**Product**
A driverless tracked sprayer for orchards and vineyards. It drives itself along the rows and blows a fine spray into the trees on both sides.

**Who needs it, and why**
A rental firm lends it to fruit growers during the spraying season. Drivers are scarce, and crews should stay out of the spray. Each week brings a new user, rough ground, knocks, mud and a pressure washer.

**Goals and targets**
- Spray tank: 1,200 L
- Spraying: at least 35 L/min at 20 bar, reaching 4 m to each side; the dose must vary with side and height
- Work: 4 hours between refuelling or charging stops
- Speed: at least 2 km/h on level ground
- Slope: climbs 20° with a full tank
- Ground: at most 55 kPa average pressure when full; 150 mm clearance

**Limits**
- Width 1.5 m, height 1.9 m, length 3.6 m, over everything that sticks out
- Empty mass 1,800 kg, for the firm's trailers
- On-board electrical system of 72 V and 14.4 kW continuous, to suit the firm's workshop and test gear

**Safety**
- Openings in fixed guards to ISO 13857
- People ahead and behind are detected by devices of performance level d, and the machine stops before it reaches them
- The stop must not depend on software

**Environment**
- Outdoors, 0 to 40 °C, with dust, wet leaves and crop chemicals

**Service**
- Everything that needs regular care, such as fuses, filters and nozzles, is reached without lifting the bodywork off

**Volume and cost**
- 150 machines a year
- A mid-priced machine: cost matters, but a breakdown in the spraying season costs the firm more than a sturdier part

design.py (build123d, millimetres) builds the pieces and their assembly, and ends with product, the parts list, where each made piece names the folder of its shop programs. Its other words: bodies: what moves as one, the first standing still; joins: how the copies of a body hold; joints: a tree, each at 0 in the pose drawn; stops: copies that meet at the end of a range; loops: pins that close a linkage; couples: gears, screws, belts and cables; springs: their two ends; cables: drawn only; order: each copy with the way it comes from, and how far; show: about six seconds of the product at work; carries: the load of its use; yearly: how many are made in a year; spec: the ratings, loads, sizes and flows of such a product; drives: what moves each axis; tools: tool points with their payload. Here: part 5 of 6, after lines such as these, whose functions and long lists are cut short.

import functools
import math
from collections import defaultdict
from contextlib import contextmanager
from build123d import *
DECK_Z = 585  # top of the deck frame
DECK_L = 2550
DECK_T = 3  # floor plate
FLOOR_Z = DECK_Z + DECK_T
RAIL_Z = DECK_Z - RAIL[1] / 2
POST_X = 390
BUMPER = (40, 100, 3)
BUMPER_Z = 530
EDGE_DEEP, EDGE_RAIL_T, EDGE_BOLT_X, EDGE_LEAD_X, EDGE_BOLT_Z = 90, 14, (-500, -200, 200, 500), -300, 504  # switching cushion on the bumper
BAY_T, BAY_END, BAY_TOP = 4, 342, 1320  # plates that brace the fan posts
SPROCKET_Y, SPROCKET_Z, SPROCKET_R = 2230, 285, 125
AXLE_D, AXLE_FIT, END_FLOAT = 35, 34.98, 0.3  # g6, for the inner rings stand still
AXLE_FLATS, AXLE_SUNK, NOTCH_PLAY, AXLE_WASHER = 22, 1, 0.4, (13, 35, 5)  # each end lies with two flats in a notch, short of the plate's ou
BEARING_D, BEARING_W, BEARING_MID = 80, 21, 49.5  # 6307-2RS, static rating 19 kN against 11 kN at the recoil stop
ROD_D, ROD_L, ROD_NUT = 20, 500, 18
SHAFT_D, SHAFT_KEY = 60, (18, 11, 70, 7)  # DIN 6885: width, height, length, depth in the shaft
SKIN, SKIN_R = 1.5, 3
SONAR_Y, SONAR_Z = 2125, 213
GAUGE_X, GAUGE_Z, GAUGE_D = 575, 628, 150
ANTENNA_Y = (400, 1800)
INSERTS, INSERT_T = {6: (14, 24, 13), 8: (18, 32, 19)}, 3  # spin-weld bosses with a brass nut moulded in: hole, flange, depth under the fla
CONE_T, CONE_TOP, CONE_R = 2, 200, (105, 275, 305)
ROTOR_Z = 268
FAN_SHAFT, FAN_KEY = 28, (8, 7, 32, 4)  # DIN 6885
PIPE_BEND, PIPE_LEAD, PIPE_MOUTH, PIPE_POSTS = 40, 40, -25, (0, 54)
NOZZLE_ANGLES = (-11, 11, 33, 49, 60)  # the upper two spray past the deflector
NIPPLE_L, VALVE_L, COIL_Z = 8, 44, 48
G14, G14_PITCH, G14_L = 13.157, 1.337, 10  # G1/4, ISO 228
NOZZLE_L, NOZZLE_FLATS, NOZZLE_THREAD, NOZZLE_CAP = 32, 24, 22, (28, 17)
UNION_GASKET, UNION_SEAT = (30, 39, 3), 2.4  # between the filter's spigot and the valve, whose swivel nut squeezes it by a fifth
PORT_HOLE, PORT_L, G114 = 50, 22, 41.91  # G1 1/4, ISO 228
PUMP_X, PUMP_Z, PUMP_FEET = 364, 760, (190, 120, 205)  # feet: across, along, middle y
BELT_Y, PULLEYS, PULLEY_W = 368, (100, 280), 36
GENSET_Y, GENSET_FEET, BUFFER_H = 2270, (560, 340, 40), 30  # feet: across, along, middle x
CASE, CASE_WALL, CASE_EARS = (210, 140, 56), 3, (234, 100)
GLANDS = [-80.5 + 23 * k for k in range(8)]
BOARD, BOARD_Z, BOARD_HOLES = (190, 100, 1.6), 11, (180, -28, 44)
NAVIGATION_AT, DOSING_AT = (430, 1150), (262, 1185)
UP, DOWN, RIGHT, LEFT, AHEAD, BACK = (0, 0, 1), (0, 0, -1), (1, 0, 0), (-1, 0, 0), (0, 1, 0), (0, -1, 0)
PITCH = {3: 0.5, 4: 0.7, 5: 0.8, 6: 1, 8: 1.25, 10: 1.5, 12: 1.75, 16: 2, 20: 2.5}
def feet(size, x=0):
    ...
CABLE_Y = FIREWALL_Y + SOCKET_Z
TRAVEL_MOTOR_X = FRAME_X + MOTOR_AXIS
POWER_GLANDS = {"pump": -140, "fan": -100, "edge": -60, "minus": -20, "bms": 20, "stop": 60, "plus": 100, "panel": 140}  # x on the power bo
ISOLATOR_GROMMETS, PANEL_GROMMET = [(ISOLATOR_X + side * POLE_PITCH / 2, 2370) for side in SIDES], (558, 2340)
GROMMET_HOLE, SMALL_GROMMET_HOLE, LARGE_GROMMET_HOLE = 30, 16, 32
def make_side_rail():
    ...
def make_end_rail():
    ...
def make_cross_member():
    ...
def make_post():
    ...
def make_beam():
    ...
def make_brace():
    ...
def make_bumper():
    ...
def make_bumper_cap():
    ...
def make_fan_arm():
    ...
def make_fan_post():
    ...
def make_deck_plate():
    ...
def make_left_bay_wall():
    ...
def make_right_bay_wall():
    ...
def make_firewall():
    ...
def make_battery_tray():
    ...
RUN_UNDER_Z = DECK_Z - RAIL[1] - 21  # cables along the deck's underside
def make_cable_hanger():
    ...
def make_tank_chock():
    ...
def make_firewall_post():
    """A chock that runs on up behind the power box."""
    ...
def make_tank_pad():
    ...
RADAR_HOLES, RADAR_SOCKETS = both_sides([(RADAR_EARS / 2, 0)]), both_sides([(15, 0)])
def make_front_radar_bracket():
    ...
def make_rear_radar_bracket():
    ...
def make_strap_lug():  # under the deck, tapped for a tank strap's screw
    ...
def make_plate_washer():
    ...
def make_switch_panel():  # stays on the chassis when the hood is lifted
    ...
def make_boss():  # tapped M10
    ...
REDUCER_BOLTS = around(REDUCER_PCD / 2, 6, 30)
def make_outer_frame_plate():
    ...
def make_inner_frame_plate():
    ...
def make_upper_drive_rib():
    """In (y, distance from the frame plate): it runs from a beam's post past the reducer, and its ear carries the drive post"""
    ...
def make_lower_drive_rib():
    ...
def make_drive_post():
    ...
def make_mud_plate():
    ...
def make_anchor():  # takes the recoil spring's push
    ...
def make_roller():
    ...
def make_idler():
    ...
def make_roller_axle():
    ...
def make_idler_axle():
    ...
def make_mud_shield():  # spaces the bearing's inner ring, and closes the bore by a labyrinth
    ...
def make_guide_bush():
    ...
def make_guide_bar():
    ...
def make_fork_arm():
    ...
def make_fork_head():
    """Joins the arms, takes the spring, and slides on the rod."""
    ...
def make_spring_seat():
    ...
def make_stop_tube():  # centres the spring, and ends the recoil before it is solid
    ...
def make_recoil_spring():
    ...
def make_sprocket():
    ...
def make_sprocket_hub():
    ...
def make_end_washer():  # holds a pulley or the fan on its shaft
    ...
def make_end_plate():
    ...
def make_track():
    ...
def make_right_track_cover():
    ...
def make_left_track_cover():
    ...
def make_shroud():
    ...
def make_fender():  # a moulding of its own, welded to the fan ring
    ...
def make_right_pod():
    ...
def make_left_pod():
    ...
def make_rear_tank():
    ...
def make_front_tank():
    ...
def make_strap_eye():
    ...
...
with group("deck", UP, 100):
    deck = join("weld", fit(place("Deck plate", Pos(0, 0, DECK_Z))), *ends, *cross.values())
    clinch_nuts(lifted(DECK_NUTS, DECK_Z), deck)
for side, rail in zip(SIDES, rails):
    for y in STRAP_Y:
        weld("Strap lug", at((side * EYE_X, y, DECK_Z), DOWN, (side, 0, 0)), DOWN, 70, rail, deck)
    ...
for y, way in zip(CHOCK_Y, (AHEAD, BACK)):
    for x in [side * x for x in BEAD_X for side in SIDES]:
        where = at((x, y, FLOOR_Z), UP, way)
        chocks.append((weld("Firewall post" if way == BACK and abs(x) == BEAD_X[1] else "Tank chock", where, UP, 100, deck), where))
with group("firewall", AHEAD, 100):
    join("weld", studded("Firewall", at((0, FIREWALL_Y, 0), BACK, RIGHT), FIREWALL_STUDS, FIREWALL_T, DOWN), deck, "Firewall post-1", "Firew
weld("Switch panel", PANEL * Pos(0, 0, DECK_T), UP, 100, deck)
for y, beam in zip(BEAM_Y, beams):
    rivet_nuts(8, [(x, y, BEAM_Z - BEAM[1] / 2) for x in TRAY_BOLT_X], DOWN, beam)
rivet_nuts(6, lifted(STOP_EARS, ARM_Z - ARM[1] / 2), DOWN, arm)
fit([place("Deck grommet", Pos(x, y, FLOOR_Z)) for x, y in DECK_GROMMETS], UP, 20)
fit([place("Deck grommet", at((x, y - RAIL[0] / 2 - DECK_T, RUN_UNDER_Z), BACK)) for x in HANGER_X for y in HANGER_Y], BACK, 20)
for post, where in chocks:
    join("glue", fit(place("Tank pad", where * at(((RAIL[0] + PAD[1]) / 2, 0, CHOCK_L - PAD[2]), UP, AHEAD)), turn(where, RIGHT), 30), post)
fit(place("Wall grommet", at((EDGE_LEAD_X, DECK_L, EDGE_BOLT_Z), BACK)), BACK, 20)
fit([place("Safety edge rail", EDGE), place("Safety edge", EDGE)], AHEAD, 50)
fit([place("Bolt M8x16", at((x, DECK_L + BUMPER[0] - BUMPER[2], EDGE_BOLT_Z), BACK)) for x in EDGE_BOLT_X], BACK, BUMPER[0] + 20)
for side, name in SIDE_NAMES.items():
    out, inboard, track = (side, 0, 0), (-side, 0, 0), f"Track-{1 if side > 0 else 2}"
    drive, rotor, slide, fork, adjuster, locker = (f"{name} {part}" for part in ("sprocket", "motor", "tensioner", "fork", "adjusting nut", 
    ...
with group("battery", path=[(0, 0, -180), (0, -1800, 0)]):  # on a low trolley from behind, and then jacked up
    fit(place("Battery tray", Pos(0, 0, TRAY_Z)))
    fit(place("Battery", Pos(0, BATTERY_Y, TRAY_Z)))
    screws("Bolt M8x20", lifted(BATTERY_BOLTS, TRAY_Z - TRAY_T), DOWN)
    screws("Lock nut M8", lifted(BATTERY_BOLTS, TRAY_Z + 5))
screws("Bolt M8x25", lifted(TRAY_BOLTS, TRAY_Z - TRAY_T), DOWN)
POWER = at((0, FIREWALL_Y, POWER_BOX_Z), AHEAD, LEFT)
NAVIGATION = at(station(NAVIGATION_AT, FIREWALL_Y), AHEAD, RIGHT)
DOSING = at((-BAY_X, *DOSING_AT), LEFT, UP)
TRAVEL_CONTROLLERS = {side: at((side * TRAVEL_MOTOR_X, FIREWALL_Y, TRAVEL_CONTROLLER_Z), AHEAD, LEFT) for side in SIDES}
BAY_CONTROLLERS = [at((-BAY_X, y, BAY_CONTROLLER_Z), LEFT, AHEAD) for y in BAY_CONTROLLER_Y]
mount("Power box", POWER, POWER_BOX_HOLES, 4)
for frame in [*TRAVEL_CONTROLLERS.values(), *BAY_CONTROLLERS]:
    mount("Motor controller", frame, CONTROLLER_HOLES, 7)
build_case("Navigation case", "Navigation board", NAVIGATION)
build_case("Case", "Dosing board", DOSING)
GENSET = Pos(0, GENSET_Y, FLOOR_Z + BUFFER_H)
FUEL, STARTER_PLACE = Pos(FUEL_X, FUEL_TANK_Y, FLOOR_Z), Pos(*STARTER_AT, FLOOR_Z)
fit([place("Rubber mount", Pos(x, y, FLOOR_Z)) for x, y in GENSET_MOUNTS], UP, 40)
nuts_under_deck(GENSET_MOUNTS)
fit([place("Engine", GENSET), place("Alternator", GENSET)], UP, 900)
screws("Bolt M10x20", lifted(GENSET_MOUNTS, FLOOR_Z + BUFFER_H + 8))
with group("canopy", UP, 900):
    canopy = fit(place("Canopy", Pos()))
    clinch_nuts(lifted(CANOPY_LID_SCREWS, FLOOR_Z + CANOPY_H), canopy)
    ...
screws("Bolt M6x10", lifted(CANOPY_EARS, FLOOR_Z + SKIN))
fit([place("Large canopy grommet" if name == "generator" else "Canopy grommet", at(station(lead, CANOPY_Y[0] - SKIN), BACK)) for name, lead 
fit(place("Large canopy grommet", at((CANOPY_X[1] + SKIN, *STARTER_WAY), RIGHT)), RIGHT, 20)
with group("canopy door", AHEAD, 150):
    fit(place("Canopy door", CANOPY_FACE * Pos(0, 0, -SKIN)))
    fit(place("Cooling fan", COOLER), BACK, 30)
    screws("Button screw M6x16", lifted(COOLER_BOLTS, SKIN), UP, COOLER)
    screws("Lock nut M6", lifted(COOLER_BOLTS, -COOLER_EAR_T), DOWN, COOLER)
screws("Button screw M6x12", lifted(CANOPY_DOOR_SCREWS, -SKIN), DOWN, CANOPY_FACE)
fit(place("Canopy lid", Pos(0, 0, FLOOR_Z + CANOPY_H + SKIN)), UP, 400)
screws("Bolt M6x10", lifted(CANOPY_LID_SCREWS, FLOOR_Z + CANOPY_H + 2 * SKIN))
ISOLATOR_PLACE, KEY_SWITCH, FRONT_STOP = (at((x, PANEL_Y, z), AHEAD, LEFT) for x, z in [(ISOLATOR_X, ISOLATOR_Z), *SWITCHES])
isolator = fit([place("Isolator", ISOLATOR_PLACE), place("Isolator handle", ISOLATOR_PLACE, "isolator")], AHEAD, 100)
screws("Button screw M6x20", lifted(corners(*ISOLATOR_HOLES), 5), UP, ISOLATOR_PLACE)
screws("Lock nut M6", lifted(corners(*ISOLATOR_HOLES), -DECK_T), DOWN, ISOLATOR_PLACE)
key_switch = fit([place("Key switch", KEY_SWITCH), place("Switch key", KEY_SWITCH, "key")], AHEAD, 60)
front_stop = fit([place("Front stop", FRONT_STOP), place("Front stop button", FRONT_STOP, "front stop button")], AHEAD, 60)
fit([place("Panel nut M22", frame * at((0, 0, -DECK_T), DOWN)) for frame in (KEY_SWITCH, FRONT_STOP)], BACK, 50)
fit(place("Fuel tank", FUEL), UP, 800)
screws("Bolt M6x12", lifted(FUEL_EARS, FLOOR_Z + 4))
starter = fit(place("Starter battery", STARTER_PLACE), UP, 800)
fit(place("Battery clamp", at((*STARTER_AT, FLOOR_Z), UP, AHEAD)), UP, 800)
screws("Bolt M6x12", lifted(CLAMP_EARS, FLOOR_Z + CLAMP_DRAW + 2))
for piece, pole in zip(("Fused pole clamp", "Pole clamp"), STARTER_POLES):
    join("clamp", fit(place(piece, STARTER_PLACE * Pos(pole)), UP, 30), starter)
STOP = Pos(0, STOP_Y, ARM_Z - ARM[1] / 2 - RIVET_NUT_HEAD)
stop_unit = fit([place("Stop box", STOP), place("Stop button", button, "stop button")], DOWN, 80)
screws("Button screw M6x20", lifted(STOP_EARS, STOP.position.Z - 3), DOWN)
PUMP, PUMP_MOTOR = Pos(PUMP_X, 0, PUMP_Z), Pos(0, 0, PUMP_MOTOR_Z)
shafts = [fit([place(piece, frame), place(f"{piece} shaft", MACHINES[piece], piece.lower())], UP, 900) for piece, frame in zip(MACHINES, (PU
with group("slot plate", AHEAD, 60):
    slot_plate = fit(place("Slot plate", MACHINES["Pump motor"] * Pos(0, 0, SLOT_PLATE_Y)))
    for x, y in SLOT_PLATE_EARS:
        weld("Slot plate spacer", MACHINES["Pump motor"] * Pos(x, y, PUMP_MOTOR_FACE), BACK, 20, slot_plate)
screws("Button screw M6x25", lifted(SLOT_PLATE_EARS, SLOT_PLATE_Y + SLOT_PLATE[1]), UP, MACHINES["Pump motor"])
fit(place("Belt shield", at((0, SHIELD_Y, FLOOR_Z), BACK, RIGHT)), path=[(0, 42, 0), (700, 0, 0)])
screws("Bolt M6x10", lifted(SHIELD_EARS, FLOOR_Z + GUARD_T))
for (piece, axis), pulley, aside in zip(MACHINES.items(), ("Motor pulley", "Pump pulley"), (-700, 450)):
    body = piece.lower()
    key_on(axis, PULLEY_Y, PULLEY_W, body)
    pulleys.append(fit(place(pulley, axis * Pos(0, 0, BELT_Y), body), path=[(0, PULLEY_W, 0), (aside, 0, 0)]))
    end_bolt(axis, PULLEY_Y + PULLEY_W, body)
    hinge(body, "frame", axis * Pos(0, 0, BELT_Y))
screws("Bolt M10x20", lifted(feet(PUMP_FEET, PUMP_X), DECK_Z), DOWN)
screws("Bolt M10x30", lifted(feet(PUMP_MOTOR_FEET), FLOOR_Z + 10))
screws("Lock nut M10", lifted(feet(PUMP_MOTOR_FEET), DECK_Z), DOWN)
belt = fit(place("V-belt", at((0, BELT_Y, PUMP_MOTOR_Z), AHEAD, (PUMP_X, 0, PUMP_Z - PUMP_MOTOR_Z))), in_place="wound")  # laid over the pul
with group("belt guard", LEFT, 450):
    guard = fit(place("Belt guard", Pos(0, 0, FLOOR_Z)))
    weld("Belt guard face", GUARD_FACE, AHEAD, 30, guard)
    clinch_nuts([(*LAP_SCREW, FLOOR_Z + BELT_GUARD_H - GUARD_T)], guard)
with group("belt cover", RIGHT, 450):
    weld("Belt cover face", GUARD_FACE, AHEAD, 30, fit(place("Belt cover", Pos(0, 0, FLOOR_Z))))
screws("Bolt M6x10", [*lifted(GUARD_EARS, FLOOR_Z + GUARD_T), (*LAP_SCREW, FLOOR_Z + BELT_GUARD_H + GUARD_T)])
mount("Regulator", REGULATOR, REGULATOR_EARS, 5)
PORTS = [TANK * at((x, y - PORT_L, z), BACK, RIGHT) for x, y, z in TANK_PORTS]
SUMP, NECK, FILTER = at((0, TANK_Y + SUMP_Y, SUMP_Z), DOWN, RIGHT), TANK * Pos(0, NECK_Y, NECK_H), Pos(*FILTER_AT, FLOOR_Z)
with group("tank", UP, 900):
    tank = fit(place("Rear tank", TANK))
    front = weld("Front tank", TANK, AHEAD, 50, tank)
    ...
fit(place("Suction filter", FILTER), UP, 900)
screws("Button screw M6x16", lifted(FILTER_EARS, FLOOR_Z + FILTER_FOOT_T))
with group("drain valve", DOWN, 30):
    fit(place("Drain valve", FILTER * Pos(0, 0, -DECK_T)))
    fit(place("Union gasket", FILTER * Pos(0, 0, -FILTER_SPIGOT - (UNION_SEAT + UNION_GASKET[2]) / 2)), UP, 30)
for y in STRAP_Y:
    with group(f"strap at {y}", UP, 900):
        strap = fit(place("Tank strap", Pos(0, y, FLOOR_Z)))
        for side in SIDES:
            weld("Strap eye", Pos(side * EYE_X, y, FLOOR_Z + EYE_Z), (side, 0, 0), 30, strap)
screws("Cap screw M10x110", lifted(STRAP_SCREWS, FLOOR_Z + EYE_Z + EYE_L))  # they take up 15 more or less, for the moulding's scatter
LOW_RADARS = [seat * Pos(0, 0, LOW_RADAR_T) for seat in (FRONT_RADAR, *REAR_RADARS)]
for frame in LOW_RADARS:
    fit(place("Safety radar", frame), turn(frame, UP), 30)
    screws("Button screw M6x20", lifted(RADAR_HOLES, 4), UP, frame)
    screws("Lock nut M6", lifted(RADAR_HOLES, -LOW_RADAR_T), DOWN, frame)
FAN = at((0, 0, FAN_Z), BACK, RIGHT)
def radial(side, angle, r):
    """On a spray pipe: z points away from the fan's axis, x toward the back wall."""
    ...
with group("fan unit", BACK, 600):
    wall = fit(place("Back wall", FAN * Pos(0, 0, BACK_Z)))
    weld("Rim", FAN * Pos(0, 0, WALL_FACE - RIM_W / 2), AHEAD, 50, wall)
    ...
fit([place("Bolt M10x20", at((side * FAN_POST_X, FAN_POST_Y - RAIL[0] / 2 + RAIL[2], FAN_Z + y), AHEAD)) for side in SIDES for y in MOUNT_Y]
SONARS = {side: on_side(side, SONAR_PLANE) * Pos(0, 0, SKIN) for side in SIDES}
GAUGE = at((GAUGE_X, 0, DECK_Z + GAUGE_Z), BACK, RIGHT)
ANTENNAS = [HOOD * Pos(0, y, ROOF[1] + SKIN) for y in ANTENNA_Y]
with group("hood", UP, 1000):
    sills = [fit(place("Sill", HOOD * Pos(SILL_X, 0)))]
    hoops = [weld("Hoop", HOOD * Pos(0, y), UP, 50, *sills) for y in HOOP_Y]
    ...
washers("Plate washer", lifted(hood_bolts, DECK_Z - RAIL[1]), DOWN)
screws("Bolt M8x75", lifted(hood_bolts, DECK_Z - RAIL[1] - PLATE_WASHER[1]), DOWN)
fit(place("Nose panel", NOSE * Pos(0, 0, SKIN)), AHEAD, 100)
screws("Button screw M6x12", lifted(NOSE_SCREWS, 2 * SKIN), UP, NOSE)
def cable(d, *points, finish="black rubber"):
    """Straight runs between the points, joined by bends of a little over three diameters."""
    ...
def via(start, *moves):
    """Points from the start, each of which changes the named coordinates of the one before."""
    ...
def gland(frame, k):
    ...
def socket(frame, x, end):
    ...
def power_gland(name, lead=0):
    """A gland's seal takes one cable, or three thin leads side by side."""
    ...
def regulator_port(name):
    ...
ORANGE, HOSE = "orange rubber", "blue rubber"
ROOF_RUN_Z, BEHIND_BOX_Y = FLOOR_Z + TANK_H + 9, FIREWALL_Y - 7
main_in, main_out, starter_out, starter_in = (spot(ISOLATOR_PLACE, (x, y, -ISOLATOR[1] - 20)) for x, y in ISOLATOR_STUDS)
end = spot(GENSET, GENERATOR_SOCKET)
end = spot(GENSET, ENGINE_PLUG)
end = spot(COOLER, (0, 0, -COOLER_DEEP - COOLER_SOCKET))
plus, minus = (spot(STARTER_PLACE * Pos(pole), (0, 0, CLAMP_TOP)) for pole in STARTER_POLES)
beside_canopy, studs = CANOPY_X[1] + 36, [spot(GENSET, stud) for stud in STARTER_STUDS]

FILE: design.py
cable(9, *via(starter_out, dict(y=2410), dict(x=beside_canopy, y=2350, z=studs[0][2]), dict(y=STARTER_WAY[0] + 5.5), dict(x=360), dict(x=300, y=studs[0][1]), studs[0]), finish="red rubber")
cable(9, *via(minus, dict(z=860), dict(x=beside_canopy, y=STARTER_WAY[0] - 5.5), dict(z=studs[1][2]), dict(x=360), dict(x=300, y=studs[1][1]), studs[1]))
end = spot(FRONT_STOP, (5, 0, -SWITCH_DEEP))
cable(LEAD_D, *via(spot(KEY_SWITCH, (0, 0, -SWITCH_DEEP)), dict(y=end[1] - 25), dict(x=end[0]), end))
cable(8, *via(spot(FRONT_STOP, (-5, 0, -SWITCH_DEEP)), dict(y=2440), dict(x=PANEL_GROMMET[0], y=2400), dict(y=PANEL_GROMMET[1]), dict(z=RUN_UNDER_Z), dict(x=POWER_GLANDS["panel"]), dict(y=CABLE_Y), power_gland("panel")))
cable(LEAD_D, *via(power_gland("edge"), dict(z=EDGE_BOLT_Z), dict(y=2040), dict(x=EDGE_LEAD_X), dict(y=DECK_L + BUMPER[0])))
end = spot(GENSET, FUEL_INLET)
cable(8, *via(spot(FUEL, FUEL_OUTLET), dict(x=-335), dict(y=end[1], z=end[2]), end))
end = spot(STOP, (*STOP_GLAND, STOP_Z))
cable(LEAD_D, *via(power_gland("stop"), dict(z=RUN_UNDER_Z), dict(y=0), dict(x=end[0], y=end[1] + 40, z=end[2]), end))
front_in, right_in, right_out, left_in = ([spot(LOW_RADARS[k], (*RADAR_SOCKETS[n], RADAR_PLUG - out)) for out in (30, 0)] for k, n in ((0, 1), (1, 0), (1, 1), (2, 0)))
cable(LEAD_D, *via(power_gland("edge", 1), dict(z=RUN_UNDER_Z), dict(y=2000), dict(x=front_in[0][0], y=2100), dict(y=front_in[0][1]), *front_in))
cable(LEAD_D, *via(power_gland("stop", 1), dict(z=RUN_UNDER_Z), dict(y=480), dict(x=right_in[0][0] - 70), *right_in))
cable(LEAD_D, *via(*right_out[::-1], dict(x=POST_X, y=380, z=RAIL_Z), dict(x=-POST_X), *left_in))
end = socket(BAY_CONTROLLERS[0], -40, 1)  # enable, to the fan's controller and on to the pump's
cable(LEAD_D, *via(power_gland("stop", -1), dict(z=RUN_UNDER_Z), dict(y=end[1]), dict(x=end[0]), end))
end = socket(BAY_CONTROLLERS[1], -40, 1)
cable(LEAD_D, *via(socket(BAY_CONTROLLERS[0], 40, 1), dict(z=end[2] - 35), dict(y=end[1]), end))
end = spot(POWER, POWER_SIDE["navigation"])
cable(LEAD_D, *via(gland(NAVIGATION, 5), dict(z=end[2]), dict(y=end[1]), end))
cable(LEAD_D, *via(spot(POWER, POWER_SIDE["dosing"]), dict(x=-310), dict(y=BEHIND_BOX_Y), dict(z=ROOF_RUN_Z), dict(x=-265, y=1750), dict(y=145), dict(z=gland(DOSING, 4)[2]), dict(x=gland(DOSING, 4)[0]), gland(DOSING, 4)))
end = spot(RADAR_PLACE, (0, 0, RADAR_PLUG))
cable(LEAD_D, *via(gland(NAVIGATION, 2), dict(z=1360), dict(y=2030), dict(y=2500, z=end[2]), dict(x=0), end))
studs, jacks = [spot(frame, (0, 0, -20)) for frame in ANTENNAS], [spot(NAVIGATION, (GLANDS[k], JACK_Y, GLAND_Z)) for k in ANTENNA_JACKS]
for k in ANTENNA_JACKS:
    cable(1.4, *(spot(NAVIGATION, (GLANDS[k], y, z)) for y, z in ((JACK_Y + 18, GLAND_Z), (-55, GLAND_Z), (-45, BOARD_Z + BOARD[2] + 1.5), (PIGTAIL_Y, BOARD_Z + BOARD[2] + 1.5))))
cable(5, *via(jacks[0], dict(z=ROOF_RUN_Z), dict(y=1850), dict(x=245, y=1650), dict(y=600), dict(x=0, y=ANTENNA_Y[0]), studs[0]))
cable(5, *via(jacks[1], dict(z=1340), dict(x=410, y=BEHIND_BOX_Y), dict(x=60), dict(z=ROOF_RUN_Z), dict(x=0, y=ANTENNA_Y[1]), studs[1]))
cable(3, *via(spot(NAVIGATION, (*RADIO_AT, BOARD_Z + BOARD[2])), spot(NAVIGATION, (*RADIO_AT, RADIO_GLAND[2])), dict(x=NAVIGATION_AT[0] + RADIO_GLAND[0] - 15), dict(z=ROOF_RUN_Z + 6), dict(x=4.5, y=ANTENNA_Y[1]), dict(z=studs[1][2])))

for side, frame in TRAVEL_CONTROLLERS.items():
    start, end = spot(POWER, POWER_TRAVEL[side]), socket(frame, 0, 1)
    cable(18, *via(start, dict(z=start[2] - 50), dict(x=end[0], z=end[2] + 50), end), finish=ORANGE)
    for x, d in ((0, 20), (40, 8)):
        cable(d, *via(socket(frame, x, -1), dict(z=SPROCKET_Z + MOTOR_SOCKET_Z)))
    end = socket(frame, side * 40, 1)
    cable(LEAD_D, *via(spot(POWER, POWER_ENABLE[side]), dict(z=end[2] + 25), dict(x=end[0], y=end[1]), end))
    end = (side * TRAVEL_MOTOR_X, SPROCKET_Y - REDUCER_BACK + BRAKE_SOCKET[0], SPROCKET_Z + BRAKE_SOCKET[2])
    cable(LEAD_D, *via(power_gland("bms", side), dict(z=RUN_UNDER_Z - 30), dict(y=end[1]), dict(x=end[0]), end))
    end = socket(frame, -side * 40, 1)
    down = via(gland(NAVIGATION, 7), dict(z=1270), dict(y=1960), dict(z=1030)) if side > 0 else via(gland(NAVIGATION, 0), dict(z=ROOF_RUN_Z - 12), dict(x=end[0]), dict(z=1100))
    cable(LEAD_D, *down, (*end[:2], end[2] + 30), end)
    end, turn_in = (spot(SONARS[side], (0, 0, -SONAR_L - more)) for more in (0, 35))
    over = via(gland(NAVIGATION, 6)) if side > 0 else via(gland(NAVIGATION, 1), dict(z=ROOF_RUN_Z), dict(x=-420))
    cable(LEAD_D, *via(*over, dict(z=1320), dict(y=1990, z=1270), dict(x=turn_in[0], y=SONAR_Y, z=1050), turn_in, end))

    inlet, hole = spot(FAN, (side * PIPE_INLET.X, PIPE_INLET.Y, PIPE_MOUTH - 32)), spot(FAN, (side * LOOM_HOLE[0], LOOM_HOLE[1], COIL_Z))
    lead_in = via(regulator_port("right"), dict(z=975)) if side > 0 else via(regulator_port("left"), dict(y=378), dict(x=inlet[0]), dict(y=125))
    cable(20, *lead_in, (inlet[0], 125, inlet[2]), inlet, finish=HOSE)
    coils = [[spot(radial(side, a, VALVE_R), (COIL_X, side * way * y, VALVE_L / 2)) for way, y in ((-1, COIL_LEAD + 10), (-1, COIL_LEAD), (1, COIL_LEAD), (1, COIL_LEAD + 10))] for a in NOZZLE_ANGLES]
    coils = [c if c[0][2] < c[3][2] else c[::-1] for c in coils]
    cable(LEAD_D, *via(gland(DOSING, 5 if side > 0 else 2), dict(y=80 if side > 0 else 50), dict(x=hole[0]), dict(z=hole[2]), hole, coils[0][1]))
    for before, after in zip(coils, coils[1:]):
        cable(LEAD_D, *before[2:], *after[:2])
for frame, name, k, sockets in zip(BAY_CONTROLLERS, ("fan", "pump"), (1, 0), ([spot(FAN, p) for p in FAN_SOCKETS], [spot(PUMP_MOTOR, p) for p in PUMP_MOTOR_SOCKETS])):
    end = socket(frame, 0, 1)
    cable(20, *via(power_gland(name), dict(z=RUN_UNDER_Z), dict(y=end[1] + 140), dict(x=end[0], y=end[1]), end))
    for x, d, colour, end in zip((0, 40), (18, 8), (ORANGE, "black rubber"), sockets):
        cable(d, *via(socket(frame, x, -1), dict(z=980), *([dict(x=end[0])] if name == "pump" else []), end), finish=colour)
    end = socket(frame, -40, -1)
    cable(LEAD_D, *via(gland(DOSING, k), dict(y=145 if name == "pump" else end[1]), dict(x=end[0], z=1035), *([dict(y=end[1])] if name == "pump" else []), end))
end = regulator_port("sensor")
cable(LEAD_D, *via(gland(DOSING, 6), dict(y=end[1]), dict(x=end[0]), end))
end = spot(PORTS[1], (0, 0, 60))
cable(LEAD_D, *via(gland(DOSING, 3), dict(y=130), dict(x=end[0]), dict(z=end[2]), end))
end = spot(PUMP, PUMP_INLET)
cable(38, *via(spot(FILTER, FILTER_OUT), dict(y=end[1]), dict(z=end[2]), end), finish=HOSE)
end = spot(FILTER * Pos(0, 0, -DECK_T), VALVE_TAIL)
cable(38, *via(spot(SUMP, ELBOW_TAIL), dict(y=700), dict(x=end[0], y=320), end), finish=HOSE)
end = regulator_port("in")
cable(20, *via(spot(PUMP, PUMP_OUTLET), dict(z=end[2]), end), finish=HOSE)
end = spot(PORTS[0], (0, 0, 50))
cable(20, *via(regulator_port("bypass"), dict(z=BAY_TOP + 30), dict(x=end[0]), dict(z=end[2]), end), finish=HOSE)
cable(8, *via(regulator_port("gauge"), dict(x=GAUGE_X), dict(z=DECK_Z + GAUGE_Z), spot(GAUGE, (0, 0, -22))), finish=HOSE)


# ================================================================ the pieces
def thread(d, pitch, start, end, male=False):
    return {"male": male, "d": d, "pitch": pitch, "from": list(start), "to": list(end)}


def tapped(d, points, way, depth):
    return [thread(d, PITCH[d], p, Vector(p) + Vector(way) * depth) for p in points]


def made(material, finish, *names, **more):
    return {name: {"folder": name.lower().replace(" ", "_"), "material": material, "finish": finish, **more} for name in names}


def bought(name, material, finish, grams, *threads, **more):
    return {"bought": name, "material": material, "finish": finish, "grams": grams, **({"threads": list(threads)} if threads else {}), **more}


BLACK, GREY, WHITE, AMBER, SLATE = "#1c1d1f paint", "#66676a paint", "#f4f5f7 paint", "#f7820a paint", "#4c505c plastic"
GEARMOTOR = "hypoid reducer 60:1 with 72 V brushless motor, 3 kW from 1500 to 3000 rpm, Hall sensors and 30 N m spring brake"
FAN_MOTOR = "brushless DC motor 72 V 6 kW 2500 rpm with Hall sensors, IP65"
PUMP_MOTOR_NAME = "permanent-magnet synchronous motor 72 V 4 kW 1500 rpm, foot mounted, with two M6 holes in its face, IP65"
PUMP_NAME = "three-diaphragm pump 95 L/min 20 bar 540 rpm with pulsation damper"
GENSET_NAME = "diesel generator set, air-cooled V-twin 1247 mL, 72 V DC 14.4 kW, with silencer, electric start, oil switch, head sensor and speed pick-up"
STOP_NAME = "emergency stop station, 40 mm head, twist release, 2 NC, IP66"
STRUT_NAME = "gas spring with eyes 8/18, stroke 250, length 585, 400 N"
LATCH_NAME = "flush quarter-turn T-handle latch 120 x 105 with detent"
HINGE_NAME = "undrilled steel flap hinge to weld on, 60 x 64 x 3"
GAUGE_NAME = "glycerine-filled pressure gauge 150, 0 to 25 bar, back entry"
BEARING_NAME = "deep-groove ball bearing 6307-2RS, 35 x 80 x 21"
EDGE_NAME = "pressure-sensitive safety bumper 1250 x 100 x 90 on an aluminium rail, two channels, IP65"
ISOLATOR_NAME = "two-pole battery isolator switch 96 V 300 A with detent, lockable, IP67"
KEY_NAME = "key switch 22 with detent, 1 NO, IP66"
FRONT_STOP_NAME = "emergency stop button 22, 40 mm head, twist release, 2 NC, IP66"
LID_HINGE_NAME = "torque hinge 60 x 60, 5 N m, with a stop at 110 degrees"
SWITCH_THREAD = thread(22, 1.5, (0, 0, 0), (0, 0, -SWITCH_DEEP), True)
CASE_THREADS = [*tapped(4, lifted(CASE_SCREWS, CASE[2]), DOWN, 12), *tapped(3, lifted(BOARD_SCREWS, BOARD_Z), DOWN, 7)]
SHAFT_TAP = [tapped(10, [(0, 0, z - 2)], DOWN, 26) for z in (ROTOR_Z + ROOT_AXIS, PULLEY_Y + PULLEY_W)]
PORT_THREAD = thread(G114, 2.309, (0, 0, 0), (0, 0, -18), True)
BOSS_THREAD = thread(G114, 2.309, (0, 0, 0), (0, 0, -PORT_L))
PIECES = {
    **made("mild steel S235", BLACK, "Side rail", "End rail", "Cross member", "Post", "Beam", "Brace", "Bumper", "Bumper cap", "Fan arm", "Fan post", "Cable hanger", "Deck plate", "Right bay wall", "Left bay wall", "Firewall", "Battery tray",
           "Drive post", "Switch panel", "Strap lug", "Boss", "Back wall", "Trough", "Deflector", "Hoop", "Sill", "Keeper", "Foot lug", "Hatch rib", "Hatch tube", "Battery clamp", "Belt guard", "Belt cover", "Belt guard face", "Belt cover face", "Belt shield", "Slot plate", "Slot plate spacer", "Roof tube", "Rear roof tube", "Roof cross tube",
           "Tank chock", "Firewall post", "Front radar bracket", "Rear radar bracket", "Motor cowl", "Motor ring", "Outlet guard", "Outlet guard hoop", "Outlet guard post"),
    **made("rubber EPDM", "black rubber", "Tank pad"),
    **made("structural steel S355", BLACK, "Inner frame plate", "Outer frame plate", "Upper drive rib", "Lower drive rib", "Mud plate", "Anchor", "Guide bar", "Fork arm", "Fork head", "Spring seat", "Stop tube"),
    **made("mild steel S235", GREY, "Right track cover", "Left track cover"),
    **made("ductile iron", "#4a4a4c paint", "Roller", "Idler"),
    **made("steel C45", "#4a4a4c paint", "Sprocket hub"),
    **made("steel C45", "zinc steel", "Roller axle", "Idler axle", "Mud shield", "Guide bush"),
    **made("wear steel 450 HB", "#4a4a4c paint", "Sprocket"),
    **made("spring steel", BLACK, "Recoil spring"),
    **made("mild steel S235", "zinc steel", "End plate", "End washer", "Plate washer", "Tank strap", "Strap eye", "Deflector bracket", "Stay", "Spoke", "Guard tab", *[f"Guard ring {k}" for k in range(1, len(RINGS) + 1)]),
    **made("mild steel S235", "#8d9096 paint", "Rim"),
    **made("steel DC01", "zinc steel", "Guard cap"),
    **made("steel DC01", BLACK, "Air cone", "Canopy", "Canopy front", "Canopy lid", "Canopy door", "Right canopy end", "Left canopy end"),
    **made("steel DC01", AMBER, "Rear panel", "Rear roof", "Hatch"),
    **made("steel DC01", WHITE, "Right side panel", "Left side panel", "Cheek", "Roof", "Bonnet", "Nose", "Nose panel", "Service lid", "Hinge shim"),
    **made("HDPE", SLATE, "Shroud", "Fender", "Right pod", "Left pod"),
    **made("HDPE", "#e9e6d8 plastic", "Rear tank", "Front tank"),
    **made("aluminium 6061-T6", "aluminium", "Fan hub"),
    **made("PA6-GF30", "black plastic", "Blade"),
    **made("stainless steel 304", "stainless steel", "Right spray pipe", "Left spray pipe", "Pipe cap", "Pipe post"),
    **made("stainless steel 304", "stainless steel", "Nipple", threads=[thread(G14, G14_PITCH, (0, 0, NIPPLE_L + 2.5), (0, 0, NIPPLE_L + G14_L), True)]),
    **made("brass C360", "brass", "Nozzle body", threads=[thread(NOZZLE_THREAD, 1.5, (0, 0, NOZZLE_NECK + 3), (0, 0, NOZZLE_L), True), thread(G14, G14_PITCH, (0, 0, -2.5), (0, 0, -G14_L), True)]),
    **made("brass C360", "brass", "Nozzle cap", threads=[thread(NOZZLE_THREAD, 1.5, (0, 0, 0), (0, 0, CAP_BORE - 3))]),
    **made("FR4", "green", "Dosing board", "Navigation board"),
    "Track": bought("rubber track 230 x 72 x 57 with steel cores and cords", "rubber", "#2b2a28 rubber", 70000, flexible=True),
    "Reducer case": bought(GEARMOTOR, "cast iron", BLACK, 36000, *tapped(12, lifted(REDUCER_BOLTS, 0), DOWN, 22)),
    "Reducer output": bought(GEARMOTOR, "alloy steel 42CrMo4", "steel", 9500, *tapped(16, [(0, 0, OUTPUT_END)], DOWN, 36)),
    "Travel motor": bought(GEARMOTOR, "aluminium", BLACK, 16000),
    "Travel brake": bought(GEARMOTOR, "steel", BLACK, 4500),
    "Travel rotor": bought(GEARMOTOR, "steel", "steel", 8000),
    "Fan motor": bought(FAN_MOTOR, "aluminium", BLACK, 22000, *tapped(10, lifted(FAN_MOTOR_BOLTS, CONE_TOP), DOWN, 22)),
    "Fan motor rotor": bought(FAN_MOTOR, "steel", "steel", 11000, *SHAFT_TAP[0]),
    "Pump motor": bought(PUMP_MOTOR_NAME, "aluminium", "#3a4450 paint", 19000, *tapped(6, SLOT_PLATE_TAPS, BACK, 14)),
    "Pump motor shaft": bought(PUMP_MOTOR_NAME, "steel", "steel", 8000, *SHAFT_TAP[1]),
    "Pump": bought(PUMP_NAME, "aluminium", "#b3261e paint", 15000, *tapped(10, lifted(feet(PUMP_FEET), FLOOR_Z - PUMP_Z), UP, 22)),
    "Pump shaft": bought(PUMP_NAME, "steel", "steel", 3800, *SHAFT_TAP[1]),
    "Motor pulley": bought("V-belt pulley SPA 100 x 2, bore 28 keyed", "cast iron", "blackened steel", 1400),
    "Pump pulley": bought("V-belt pulley SPA 280 x 2, bore 28 keyed", "cast iron", "blackened steel", 5800),
    "V-belt": bought("banded V-belt, two ribs XPA, datum length 1357", "rubber", "black rubber", 400, flexible=True),
    "Engine": bought(GENSET_NAME, "aluminium", "#8c8f93 paint", 108000),
    "Alternator": bought(GENSET_NAME, "aluminium", BLACK, 42000),
    "Rubber mount": bought("anti-vibration mount 50 x 30, M10 stud and tapped hole", "steel", "black rubber", 150, thread(10, 1.5, (0, 0, 0), (0, 0, -28), True), *tapped(10, [(0, 0, BUFFER_H)], DOWN, 13)),
    "Fuel tank": bought("diesel tank 30 L with filler neck, cap and tap", "steel", BLACK, 7500),
    "Starter battery": bought("starter battery 12 V 55 Ah", "PP", "black plastic", 14000),
    "Fused pole clamp": bought("terminal clamp with 300 A fuse and insulating cover", "brass", "red plastic", 120),
    "Pole clamp": bought("terminal clamp with insulating cover", "brass", "black plastic", 90),
    "Battery": bought("LiFePO4 battery pack 72 V 105 Ah with fuse, BMS protection, thermistors and CAN, IP67", "steel", BLACK, 75000),
    "Power box": bought("DC distribution box 72 V 250 A: fuses, battery contactor, two drive contactors in series, precharge, safety relay, engine relays, 24 V 20 A converter", "steel", "#b9bcc0 paint", 12000),
    "Motor controller": bought("brushless motor controller 72 V 150 A with CAN, hard-wired enable and brake output, IP67", "aluminium", "aluminium", 2600),
    "Case": bought("flanged enclosure 210 x 140 x 59 with nine M12 glands, IP67", "PC", "#c4c7ca plastic", 330, *CASE_THREADS),
    "Navigation case": bought("flanged enclosure 210 x 140 x 59 with seven M12 glands and two SMA bulkhead sockets on U.FL pigtails, IP67", "PC", "#c4c7ca plastic", 340, *CASE_THREADS),
    "Case lid": bought("gasketed enclosure lid 210 x 140", "PC", "#c4c7ca plastic", 110),
    "Stop box": bought(STOP_NAME, "PC", "black plastic", 220),
    "Stop button": bought(STOP_NAME, "PA6", "red plastic", 16),
    "Front stop": bought(FRONT_STOP_NAME, "PA6", "black plastic", 40, SWITCH_THREAD),
    "Front stop button": bought(FRONT_STOP_NAME, "PA6", "red plastic", 16),
    "Key switch": bought(KEY_NAME, "zinc", "chrome", 70, SWITCH_THREAD),
    "Switch key": bought(KEY_NAME, "brass", "chrome", 25),
    "Isolator": bought(ISOLATOR_NAME, "PA6-GF30", "black plastic", 750),
    "Isolator handle": bought(ISOLATOR_NAME, "PA6-GF30", "red plastic", 60),
    "Safety edge rail": bought(EDGE_NAME, "aluminium", "aluminium", 2200, *tapped(8, [(-x, EDGE_BOLT_Z - BUMPER_Z, 0) for x in EDGE_BOLT_X], UP, EDGE_RAIL_T)),
    "Safety edge": bought(EDGE_NAME, "foam", "black rubber", 1800),
    "Radar": bought("obstacle radar 77 GHz, 120 x 30 degrees, 0.2 to 30 m, 24 V 3 W, CAN, IP67", "PBT-GF30", "black plastic", 220),
    "Safety radar": bought("safety radar 60 GHz, PL d, 120 x 30 degrees, 0.2 to 5 m, two safety outputs, CAN, chainable, 24 V 3 W, IP67", "PBT-GF30", "black plastic", 240),
    "Cooling fan": bought("brushless axial fan 305 with finger guard, 24 V 250 W, 0.6 m3/s at 120 Pa, for air to 110 C, IP68", "PA6-GF30", "black plastic", 2400),
    "Antenna": bought("multi-band RTK GNSS antenna 150 with a 2.4 GHz element, 3.3 V 40 mA", "ASA", "white plastic", 400, thread(16, 1.5, (0, 0, 0), (0, 0, -20), True)),
    "Sonar": bought("ultrasonic sensor M30, 0.3 to 6 m, 24 V, IP67", "PBT-GF30", "black plastic", 110, thread(30, 1.5, (0, 0, 0), (0, 0, -SONAR_L), True)),
    "Gauge": bought(GAUGE_NAME, "stainless steel", "stainless steel", 850, thread(18, 1.5, (0, 0, 0), (0, 0, -22), True)),
    "Latch dish": bought(LATCH_NAME, "PA6-GF30", "black plastic", 90),
    "Latch handle": bought(LATCH_NAME, "zinc", BLACK, 70, *tapped(6, [(0, 0, CAM_Z - 3.8)], UP, 13)),
    "Latch cam": bought("cam 66 x 4 for a quarter-turn latch, square 8", "steel", "zinc steel", 44),
    "Offset cam": bought("offset cam 98 x 4, cranked 20, for a quarter-turn latch, square 8", "steel", "zinc steel", 78),
    "Bonnet hinge leaf": bought(LID_HINGE_NAME, "zinc", BLACK, 130),
    "Lid hinge leaf": bought(LID_HINGE_NAME, "zinc", BLACK, 80),
    "Roof hinge leaf": bought(HINGE_NAME, "mild steel S235", AMBER, 80),
    "Hatch hinge leaf": bought(HINGE_NAME, "mild steel S235", AMBER, 51),
    "Gas spring rod": bought(STRUT_NAME, "steel C45", "chrome", 134),
    "Gas spring tube": bought(STRUT_NAME, "mild steel S235", "black paint", 182),
    "Shoulder screw": bought("shoulder screw 8 x 12, M6, ISO 7379, 12.9", "alloy steel", "zinc steel", 12, thread(6, 1, (0, 0, 0), (0, 0, -11), True)),
    "Tank boss": bought("weld-in tank boss G1 1/4", "HDPE", "#e9e6d8 plastic", 55, BOSS_THREAD),
    "Sump elbow": bought("elbow G1 1/4 with FKM seal and 32 hose tail", "PP", "black plastic", 110, PORT_THREAD),
    "Drain valve": bought("three-way ball valve G1 1/4 with swivel nut, drain port, FKM seals and 32 hose tail", "PP", "black plastic", 380, thread(G114, 2.309, (0, 0, 0), (0, 0, -UNION_DEEP))),
    "Union gasket": bought("flat gasket 39 x 30 x 3", "rubber FKM", "black rubber", 2.7),
    "Hose coupling": bought("compression coupling for 20 pipe, with swaged ferrule for 13 hose, 40 bar", "stainless steel 316", "stainless steel", 140),
    "Nozzle gasket": bought("flat gasket 14 x 8 x 2", "rubber FKM", "black rubber", 0.4),
    "Suction filter": bought("suction filter 50 mesh with mounting foot, flat-faced G1 1/4 inlet, 32 hose tail", "PP", "black plastic", 950, PORT_THREAD),
    "Return nozzle": bought("venturi agitator G1 1/4, jet 8, with FKM seal and 13 hose tail", "PP", "black plastic", 120, PORT_THREAD),
    "Level sensor": bought("hydrostatic level sensor G1 1/4 with FKM seal, 0 to 1 m, 24 V, 0 to 5 V", "stainless steel 316", "stainless steel", 420, PORT_THREAD),
    "Lid ring": bought("weld-on tank lid ring 380", "HDPE", "black plastic", 520, thread(320, 4, (0, 0, 20), (0, 0, 1))),
    "Lid": bought("vented screw tank lid 350 with gasket", "PP", "black plastic", 900, thread(320, 4, (0, 0, 20), (0, 0, 3), True)),
    "Basket": bought("filler basket strainer 300 x 230", "PP", "white plastic", 420),
    "Regulator": bought("sprayer control unit 20 bar: pressure regulator, line filter, 24 V pressure sensor", "PA6-GF30", "black plastic", 2300),
    "PWM valve": bought("PWM solenoid valve 24 V 7 W, G1/4, 20 bar, normally shut, FKM seals", "stainless steel 316", "black plastic", 190, thread(G14, G14_PITCH, (0, 0, 0), (0, 0, G14_L + 1)), thread(G14, G14_PITCH, (0, 0, VALVE_L), (0, 0, VALVE_L - G14_L - 1))),
    "Nozzle disc": bought("ceramic hollow-cone nozzle tip 18 with swirl core, 60 degrees, orifice 1.5, 4 L/min at 20 bar", "ceramic", "white ceramic", 3),
    "Deck grommet": bought("rubber grommet for a 30 mm hole, 3 mm panel", "rubber EPDM", "black rubber", 4),
    "Wall grommet": bought("rubber grommet for a 16 mm hole, 3 mm panel", "rubber EPDM", "black rubber", 1.5),
    "Canopy grommet": bought("slit rubber grommet for a 16 mm hole, 1.5 mm panel", "rubber EPDM", "black rubber", 1.2),
    "Large canopy grommet": bought("slit rubber grommet for a 32 mm hole, 1.5 mm panel", "rubber EPDM", "black rubber", 4),
    "Bearing outer ring": bought(BEARING_NAME, "bearing steel 100Cr6", "steel", 240),
    "Bearing inner ring": bought(BEARING_NAME, "bearing steel 100Cr6", "steel", 220),
    "Axle washer": bought("heavy washer DIN 6340, 13 x 35 x 5, hardened", "steel C45", "zinc steel", 32),
    "Washer M6": {"bought": "ISO7089 M6"},
    **{f"Insert M{d}": bought(f"spin-weld boss {INSERTS[d][1]} with a blind brass nut M{d} moulded in", "HDPE", SLATE, grams, *tapped(d, [(0, 0, INSERT_T)], DOWN, INSERTS[d][2] + 1)) for d, grams in ((6, 8), (8, 18))},
    "Tension rod": {"bought": f"ROD M{ROD_D}x{ROD_L}"},
    "Key 18x11x70": bought("parallel key DIN6885 A 18 x 11 x 70, steel C45", "steel C45", "bright steel", 103),
    "Key 8x7x32": bought("parallel key DIN6885 A 8 x 7 x 32, steel C45", "steel C45", "bright steel", 13),
    "Rivet nut M8": bought("blind rivet nut M8, flat head, sheet 3-5.5, steel", "zinc steel", "zinc steel", 7.31, *tapped(8, [(0, 0, -11)], DOWN, 8)),
    "Rivet nut M6": bought("blind rivet nut M6, flat head, sheet 3-5.5, steel", "zinc steel", "zinc steel", 4.7, *tapped(6, [(0, 0, -10)], DOWN, 6.5)),
    "Clinch nut": {"bought": "CLINCH M6"},
    "Clinch stud": {"bought": "STUD M6x20"},
    "Nut M20": {"bought": "ISO4032 M20"},
    **{f"Panel nut M{d}": bought(f"thin lock nut M{d} x 1.5", "stainless steel", "stainless steel", grams, thread(d, 1.5, (0, 0, 0), (0, 0, 6))) for d, grams in ((16, 10), (18, 11), (22, 13), (30, 19))},
    **{name: {"bought": f"{standard} {name.split()[-1]}"} for name in PLACES for kind, standard in (("Bolt ", "ISO4017"), ("Cap screw", "ISO4762"), ("Lock nut", "ISO7040"), ("Button screw", "ISO7380"), ("Pan screw", "ISO7045"), ("Tapping screw", "TAPPING")) if name.startswith(kind)},
}


def copies(piece, shape):
    return [where * shape for where in PLACES[piece]]


if __name__ == "__main__":
    assembly = Compound(children=[
        *copies("Side rail", make_side_rail()),  # Side rail
        *copies("End rail", make_end_rail()),  # End rail
        *copies("Cross member", make_cross_member()),  # Cross member
        *copies("Post", make_post()),  # Post
        *copies("Beam", make_beam()),  # Beam
        *copies("Brace", make_brace()),  # Brace
        *copies("Bumper", make_bumper()),  # Bumper
        *copies("Bumper cap", make_bumper_cap()),  # Bumper cap
        *copies("Fan arm", make_fan_arm()),  # Fan arm
        *copies("Front radar bracket", make_front_radar_bracket()),  # Front radar bracket
        *copies("Rear radar bracket", make_rear_radar_bracket()),  # Rear radar bracket
        *copies("Safety radar", make_radar(RADAR_SOCKETS)),  # Safety radar
        *copies("Cable hanger", make_cable_hanger()),  # Cable hanger
        *copies("Drive post", make_drive_post()),  # Drive post
        *copies("Upper drive rib", make_upper_drive_rib()),  # Upper drive rib
        *copies("Lower drive rib", make_lower_drive_rib()),  # Lower drive rib
        *copies("Inner frame plate", make_inner_frame_plate()),  # Inner frame plate
        *copies("Mud plate", make_mud_plate()),  # Mud plate
        *copies("Anchor", make_anchor()),  # Anchor
        *copies("Outer frame plate", make_outer_frame_plate()),  # Outer frame plate
        *copies("Guide bar", make_guide_bar()),  # Guide bar
        *copies("Boss", make_boss()),  # Boss
        *copies("Deck plate", make_deck_plate()),  # Deck plate
        *copies("Clinch nut", make_sleeve((3, -0.9), (4.35, -0.9), (4.35, 0), (5.5, 0), (5.5, 4), (3, 4))),  # Clinch nut
        *copies("Strap lug", make_strap_lug()),  # Strap lug
        *copies("Fan post", make_fan_post()),  # Fan post
        *copies("Right bay wall", make_right_bay_wall()),  # Right bay wall
        *copies("Clinch stud", make_sleeve((0, 0), (3, 0), (3, 19.4), (2.4, 20), (0, 20))),  # Clinch stud
        *copies("Left bay wall", make_left_bay_wall()),  # Left bay wall
        *copies("Firewall", make_firewall()),  # Firewall
        *copies("Firewall post", make_firewall_post()),  # Firewall post
        *copies("Tank chock", make_tank_chock()),  # Tank chock
        *copies("Tank pad", make_tank_pad()),  # Tank pad
        *copies("Switch panel", make_switch_panel()),  # Switch panel
        *copies("Rivet nut M8", make_rivet_m8_nut()),  # Rivet nut M8
        *copies("Rivet nut M6", make_rivet_m6_nut()),  # Rivet nut M6
        *copies("Deck grommet", make_grommet(GROMMET_HOLE, 24)),  # Deck grommet
        *copies("Wall grommet", make_grommet(SMALL_GROMMET_HOLE, 11)),  # Wall grommet
        *copies("Safety edge rail", make_edge_rail()),  # Safety edge rail
        *copies("Safety edge", make_edge_cushion()),  # Safety edge
        *copies("Reducer case", make_reducer_case()),  # Reducer case
        *copies("Reducer output", make_reducer_output()),  # Reducer output
        *copies("Travel motor", make_travel_motor()),  # Travel motor
        *copies("Travel brake", make_travel_brake()),  # Travel brake
        *copies("Travel rotor", make_travel_rotor()),  # Travel rotor
        *copies("Bolt M12x30", make_bolt(12, 30)),  # Bolt M12x30

        *copies("Key 18x11x70", make_key(SHAFT_KEY)),  # Key 18x11x70
        *copies("Sprocket hub", make_sprocket_hub()),  # Sprocket hub
        *copies("Sprocket", make_sprocket()),  # Sprocket
        *copies("Bolt M12x35", make_bolt(12, 35)),  # Bolt M12x35
        *copies("End plate", make_end_plate()),  # End plate
        *copies("Bolt M16x40", make_bolt(16, 40)),  # Bolt M16x40
        *copies("Roller", make_roller()),  # Roller
        *copies("Bearing outer ring", make_bearing_ring(BEARING_D, 0.05)),  # Bearing outer ring
        *copies("Bearing inner ring", make_bearing_ring(AXLE_D, 0)),  # Bearing inner ring
        *copies("Roller axle", make_roller_axle()),  # Roller axle
        *copies("Mud shield", make_mud_shield()),  # Mud shield
        *copies("Axle washer", make_ring(*AXLE_WASHER)),  # Axle washer
        *copies("Fork head", make_fork_head()),  # Fork head
        *copies("Fork arm", make_fork_arm()),  # Fork arm
        *copies("Tension rod", make_sleeve(*shank(ROD_D, ROD_L), (0, 0))),  # Tension rod
        *copies("Nut M20", make_nut(20)),  # Nut M20
        *copies("Recoil spring", make_recoil_spring()),  # Recoil spring
        *copies("Spring seat", make_spring_seat()),  # Spring seat
        *copies("Stop tube", make_stop_tube()),  # Stop tube
        *copies("Idler", make_idler()),  # Idler
        *copies("Idler axle", make_idler_axle()),  # Idler axle
        *copies("Guide bush", make_guide_bush()),  # Guide bush
        *copies("Bolt M12x45", make_bolt(12, 45)),  # Bolt M12x45
        *copies("Track", make_track()),  # Track
        *copies("Right track cover", make_right_track_cover()),  # Right track cover
        *copies("Button screw M10x20", make_screw(10, 20, 17.5, 5.5, 6)),  # Button screw M10x20
        *copies("Left track cover", make_left_track_cover()),  # Left track cover
        *copies("Battery tray", make_battery_tray()),  # Battery tray
        *copies("Battery", make_battery()),  # Battery
        *copies("Bolt M8x20", make_bolt(8, 20)),  # Bolt M8x20
        *copies("Lock nut M8", make_nut(8, locking=True)),  # Lock nut M8
        *copies("Bolt M8x25", make_bolt(8, 25)),  # Bolt M8x25
        *copies("Power box", make_power_box()),  # Power box
        *copies("Lock nut M6", make_nut(6, locking=True)),  # Lock nut M6
        *copies("Motor controller", make_controller()),  # Motor controller
        *copies("Case", make_case()),  # Case
        *copies("Navigation case", make_case(ANTENNA_JACKS)),  # Navigation case
        *copies("Navigation board", make_navigation_board()),  # Navigation board
        *copies("Pan screw M3x6", make_screw(3, 6, 5.6, 2.4, 2)),  # Pan screw M3x6
        *copies("Case lid", make_case_lid()),  # Case lid
        *copies("Pan screw M4x12", make_screw(4, 12, 8, 3.1, 2.5)),  # Pan screw M4x12
        *copies("Dosing board", make_dosing_board()),  # Dosing board
        *copies("Rubber mount", make_buffer()),  # Rubber mount
        *copies("Lock nut M10", make_nut(10, locking=True)),  # Lock nut M10
        *copies("Engine", make_engine()),  # Engine
        *copies("Alternator", make_alternator()),  # Alternator
        *copies("Bolt M10x20", make_bolt(10, 20)),  # Bolt M10x20
        *copies("Canopy", make_canopy()),  # Canopy
        *copies("Canopy front", make_canopy_front()),  # Canopy front
        *copies("Canopy lid", make_canopy_lid()),  # Canopy lid
        *copies("Canopy door", make_canopy_door()),  # Canopy door
        *copies("Right canopy end", make_right_canopy_end()),  # Right canopy end
        *copies("Left canopy end", make_left_canopy_end()),  # Left canopy end
        *copies("Large canopy grommet", make_grommet(LARGE_GROMMET_HOLE, 25, SKIN)),  # Large canopy grommet
        *copies("Canopy grommet", make_grommet(SMALL_GROMMET_HOLE, 11, SKIN)),  # Canopy grommet
        *copies("Cooling fan", make_cooler()),  # Cooling fan
        *copies("Button screw M6x16", make_screw(6, 16, 10.5, 3.3, 4)),  # Button screw M6x16
        *copies("Isolator", make_isolator()),  # Isolator
        *copies("Isolator handle", make_isolator_handle()),  # Isolator handle
        *copies("Key switch", make_panel_switch()),  # Key switch
        *copies("Switch key", make_switch_key()),  # Switch key
        *copies("Front stop", make_panel_switch()),  # Front stop
        *copies("Front stop button", make_panel_button()),  # Front stop button
        *copies("Panel nut M22", make_nut(22, 27, 6)),  # Panel nut M22
        *copies("Fuel tank", make_fuel_tank()),  # Fuel tank
        *copies("Bolt M6x12", make_bolt(6, 12)),  # Bolt M6x12
        *copies("Starter battery", make_starter_battery()),  # Starter battery
        *copies("Battery clamp", make_battery_clamp()),  # Battery clamp
        *copies("Bolt M6x10", make_bolt(6, 10)),  # Bolt M6x10
        *copies("Fused pole clamp", make_pole_clamp()),  # Fused pole clamp
        *copies("Pole clamp", make_pole_clamp()),  # Pole clamp
        *copies("Stop box", make_stop_box()),  # Stop box
        *copies("Stop button", make_stop_button()),  # Stop button
        *copies("Button screw M6x20", make_screw(6, 20, 10.5, 3.3, 4)),  # Button screw M6x20
        *copies("Pump motor", make_pump_motor()),  # Pump motor
        *copies("Pump motor shaft", make_belt_shaft((110, 280))),  # Pump motor shaft
        *copies("Key 8x7x32", make_key(FAN_KEY)),  # Key 8x7x32
        *copies("Motor pulley", make_pulley(PULLEYS[0])),  # Motor pulley
        *copies("End washer", make_end_washer()),  # End washer
        *copies("Bolt M10x25", make_bolt(10, 25)),  # Bolt M10x25
        *copies("Pump", make_pump()),  # Pump
        *copies("Pump shaft", make_belt_shaft((180, 250))),  # Pump shaft
        *copies("Pump pulley", make_pulley(PULLEYS[1])),  # Pump pulley
        *copies("Bolt M10x30", make_bolt(10, 30)),  # Bolt M10x30
        *copies("V-belt", make_belt()),  # V-belt
        *copies("Belt guard", make_belt_guard()),  # Belt guard
        *copies("Belt cover", make_belt_cover()),  # Belt cover
        *copies("Belt guard face", make_belt_guard_face()),  # Belt guard face
        *copies("Belt cover face", make_belt_cover_face()),  # Belt cover face
        *copies("Slot plate", make_slot_plate()),  # Slot plate
        *copies("Slot plate spacer", make_slot_plate_spacer()),  # Slot plate spacer
        *copies("Button screw M6x25", make_screw(6, 25, 10.5, 3.3, 4)),  # Button screw M6x25
        *copies("Belt shield", make_belt_shield()),  # Belt shield
        *copies("Regulator", make_regulator()),  # Regulator
        *copies("Rear tank", make_rear_tank()),  # Rear tank
        *copies("Front tank", make_front_tank()),  # Front tank
        *copies("Sump elbow", make_sump_elbow()),  # Sump elbow
        *copies("Tank boss", make_tank_boss()),  # Tank boss
        *copies("Suction filter", make_suction_filter()),  # Suction filter
        *copies("Return nozzle", make_agitator()),  # Return nozzle
        *copies("Level sensor", make_port_fitting(27, 60)),  # Level sensor
        *copies("Lid ring", make_lid_ring()),  # Lid ring
        *copies("Basket", make_basket()),  # Basket
        *copies("Lid", make_lid()),  # Lid
        *copies("Drain valve", make_drain_valve()),  # Drain valve
        *copies("Union gasket", make_ring(*UNION_GASKET)),  # Union gasket
        *copies("Tank strap", make_tank_strap()),  # Tank strap
        *copies("Strap eye", make_strap_eye()),  # Strap eye
        *copies("Cap screw M10x110", make_cap_screw(10, 110, 8)),  # Cap screw M10x110
        *copies("Back wall", make_back_wall()),  # Back wall
        *copies("Rim", make_rim()),  # Rim
        *copies("Air cone", make_air_cone()),  # Air cone
        *copies("Motor ring", make_motor_ring()),  # Motor ring
        *copies("Motor cowl", make_motor_cowl()),  # Motor cowl
        *copies("Outlet guard", make_outlet_guard()),  # Outlet guard
        *copies("Outlet guard hoop", make_outlet_guard_hoop()),  # Outlet guard hoop
        *copies("Outlet guard post", make_outlet_guard_post()),  # Outlet guard post
        *copies("Bolt M8x120", make_bolt(8, 120)),  # Bolt M8x120
        *copies("Trough", make_trough()),  # Trough
        *copies("Fan motor", make_fan_motor()),  # Fan motor
        *copies("Fan motor rotor", make_fan_motor_rotor()),  # Fan motor rotor
        *copies("Right spray pipe", make_right_spray_pipe()),  # Right spray pipe
        *copies("Pipe cap", make_pipe_cap()),  # Pipe cap
        *copies("Pipe post", make_pipe_post()),  # Pipe post
        *copies("Nipple", make_nipple()),  # Nipple
        *copies("PWM valve", make_valve()),  # PWM valve
        *copies("Nozzle body", make_nozzle_body()),  # Nozzle body
        *copies("Nozzle gasket", make_ring(*GASKET)),  # Nozzle gasket
        *copies("Nozzle disc", make_ring(1.5, DISC_D, DISC_T)),  # Nozzle disc
        *copies("Nozzle cap", make_nozzle_cap()),  # Nozzle cap
        *copies("Bolt M8x16", make_bolt(8, 16)),  # Bolt M8x16
        *copies("Hose coupling", make_hose_coupling()),  # Hose coupling
        *copies("Left spray pipe", make_left_spray_pipe()),  # Left spray pipe
        *copies("Fan hub", make_fan_hub()),  # Fan hub
        *copies("Blade", make_blade()),  # Blade
        *copies("Bolt M8x55", make_bolt(8, 55)),  # Bolt M8x55
        *copies("Deflector bracket", make_deflector_bracket()),  # Deflector bracket
        *copies("Shroud", make_shroud()),  # Shroud
        *copies("Insert M8", make_insert(8)),  # Insert M8
        *copies("Insert M6", make_insert(6)),  # Insert M6
        *copies("Plate washer", make_plate_washer()),  # Plate washer
        *copies("Fender", make_fender()),  # Fender
        *copies("Right pod", make_right_pod()),  # Right pod
        *copies("Left pod", make_left_pod()),  # Left pod
        *copies("Stay", make_stay()),  # Stay
        *copies("Bolt M8x150", make_bolt(8, 150)),  # Bolt M8x150
        *copies("Guard ring 1", make_guard_ring_1()),  # Guard ring 1
        *copies("Spoke", make_spoke()),  # Spoke
        *copies("Guard ring 2", make_guard_ring_2()),  # Guard ring 2
        *copies("Guard ring 3", make_guard_ring_3()),  # Guard ring 3
        *copies("Guard ring 4", make_guard_ring_4()),  # Guard ring 4
        *copies("Guard ring 5", make_guard_ring_5()),  # Guard ring 5
        *copies("Guard ring 6", make_guard_ring_6()),  # Guard ring 6
        *copies("Guard ring 7", make_guard_ring_7()),  # Guard ring 7
        *copies("Guard ring 8", make_guard_ring_8()),  # Guard ring 8
        *copies("Guard ring 9", make_guard_ring_9()),  # Guard ring 9
        *copies("Guard ring 10", make_guard_ring_10()),  # Guard ring 10
        *copies("Guard ring 11", make_guard_ring_11()),  # Guard ring 11
        *copies("Guard ring 12", make_guard_ring_12()),  # Guard ring 12
        *copies("Guard ring 13", make_guard_ring_13()),  # Guard ring 13
        *copies("Guard ring 14", make_guard_ring_14()),  # Guard ring 14
        *copies("Guard ring 15", make_guard_ring_15()),  # Guard ring 15
        *copies("Guard ring 16", make_guard_ring_16()),  # Guard ring 16
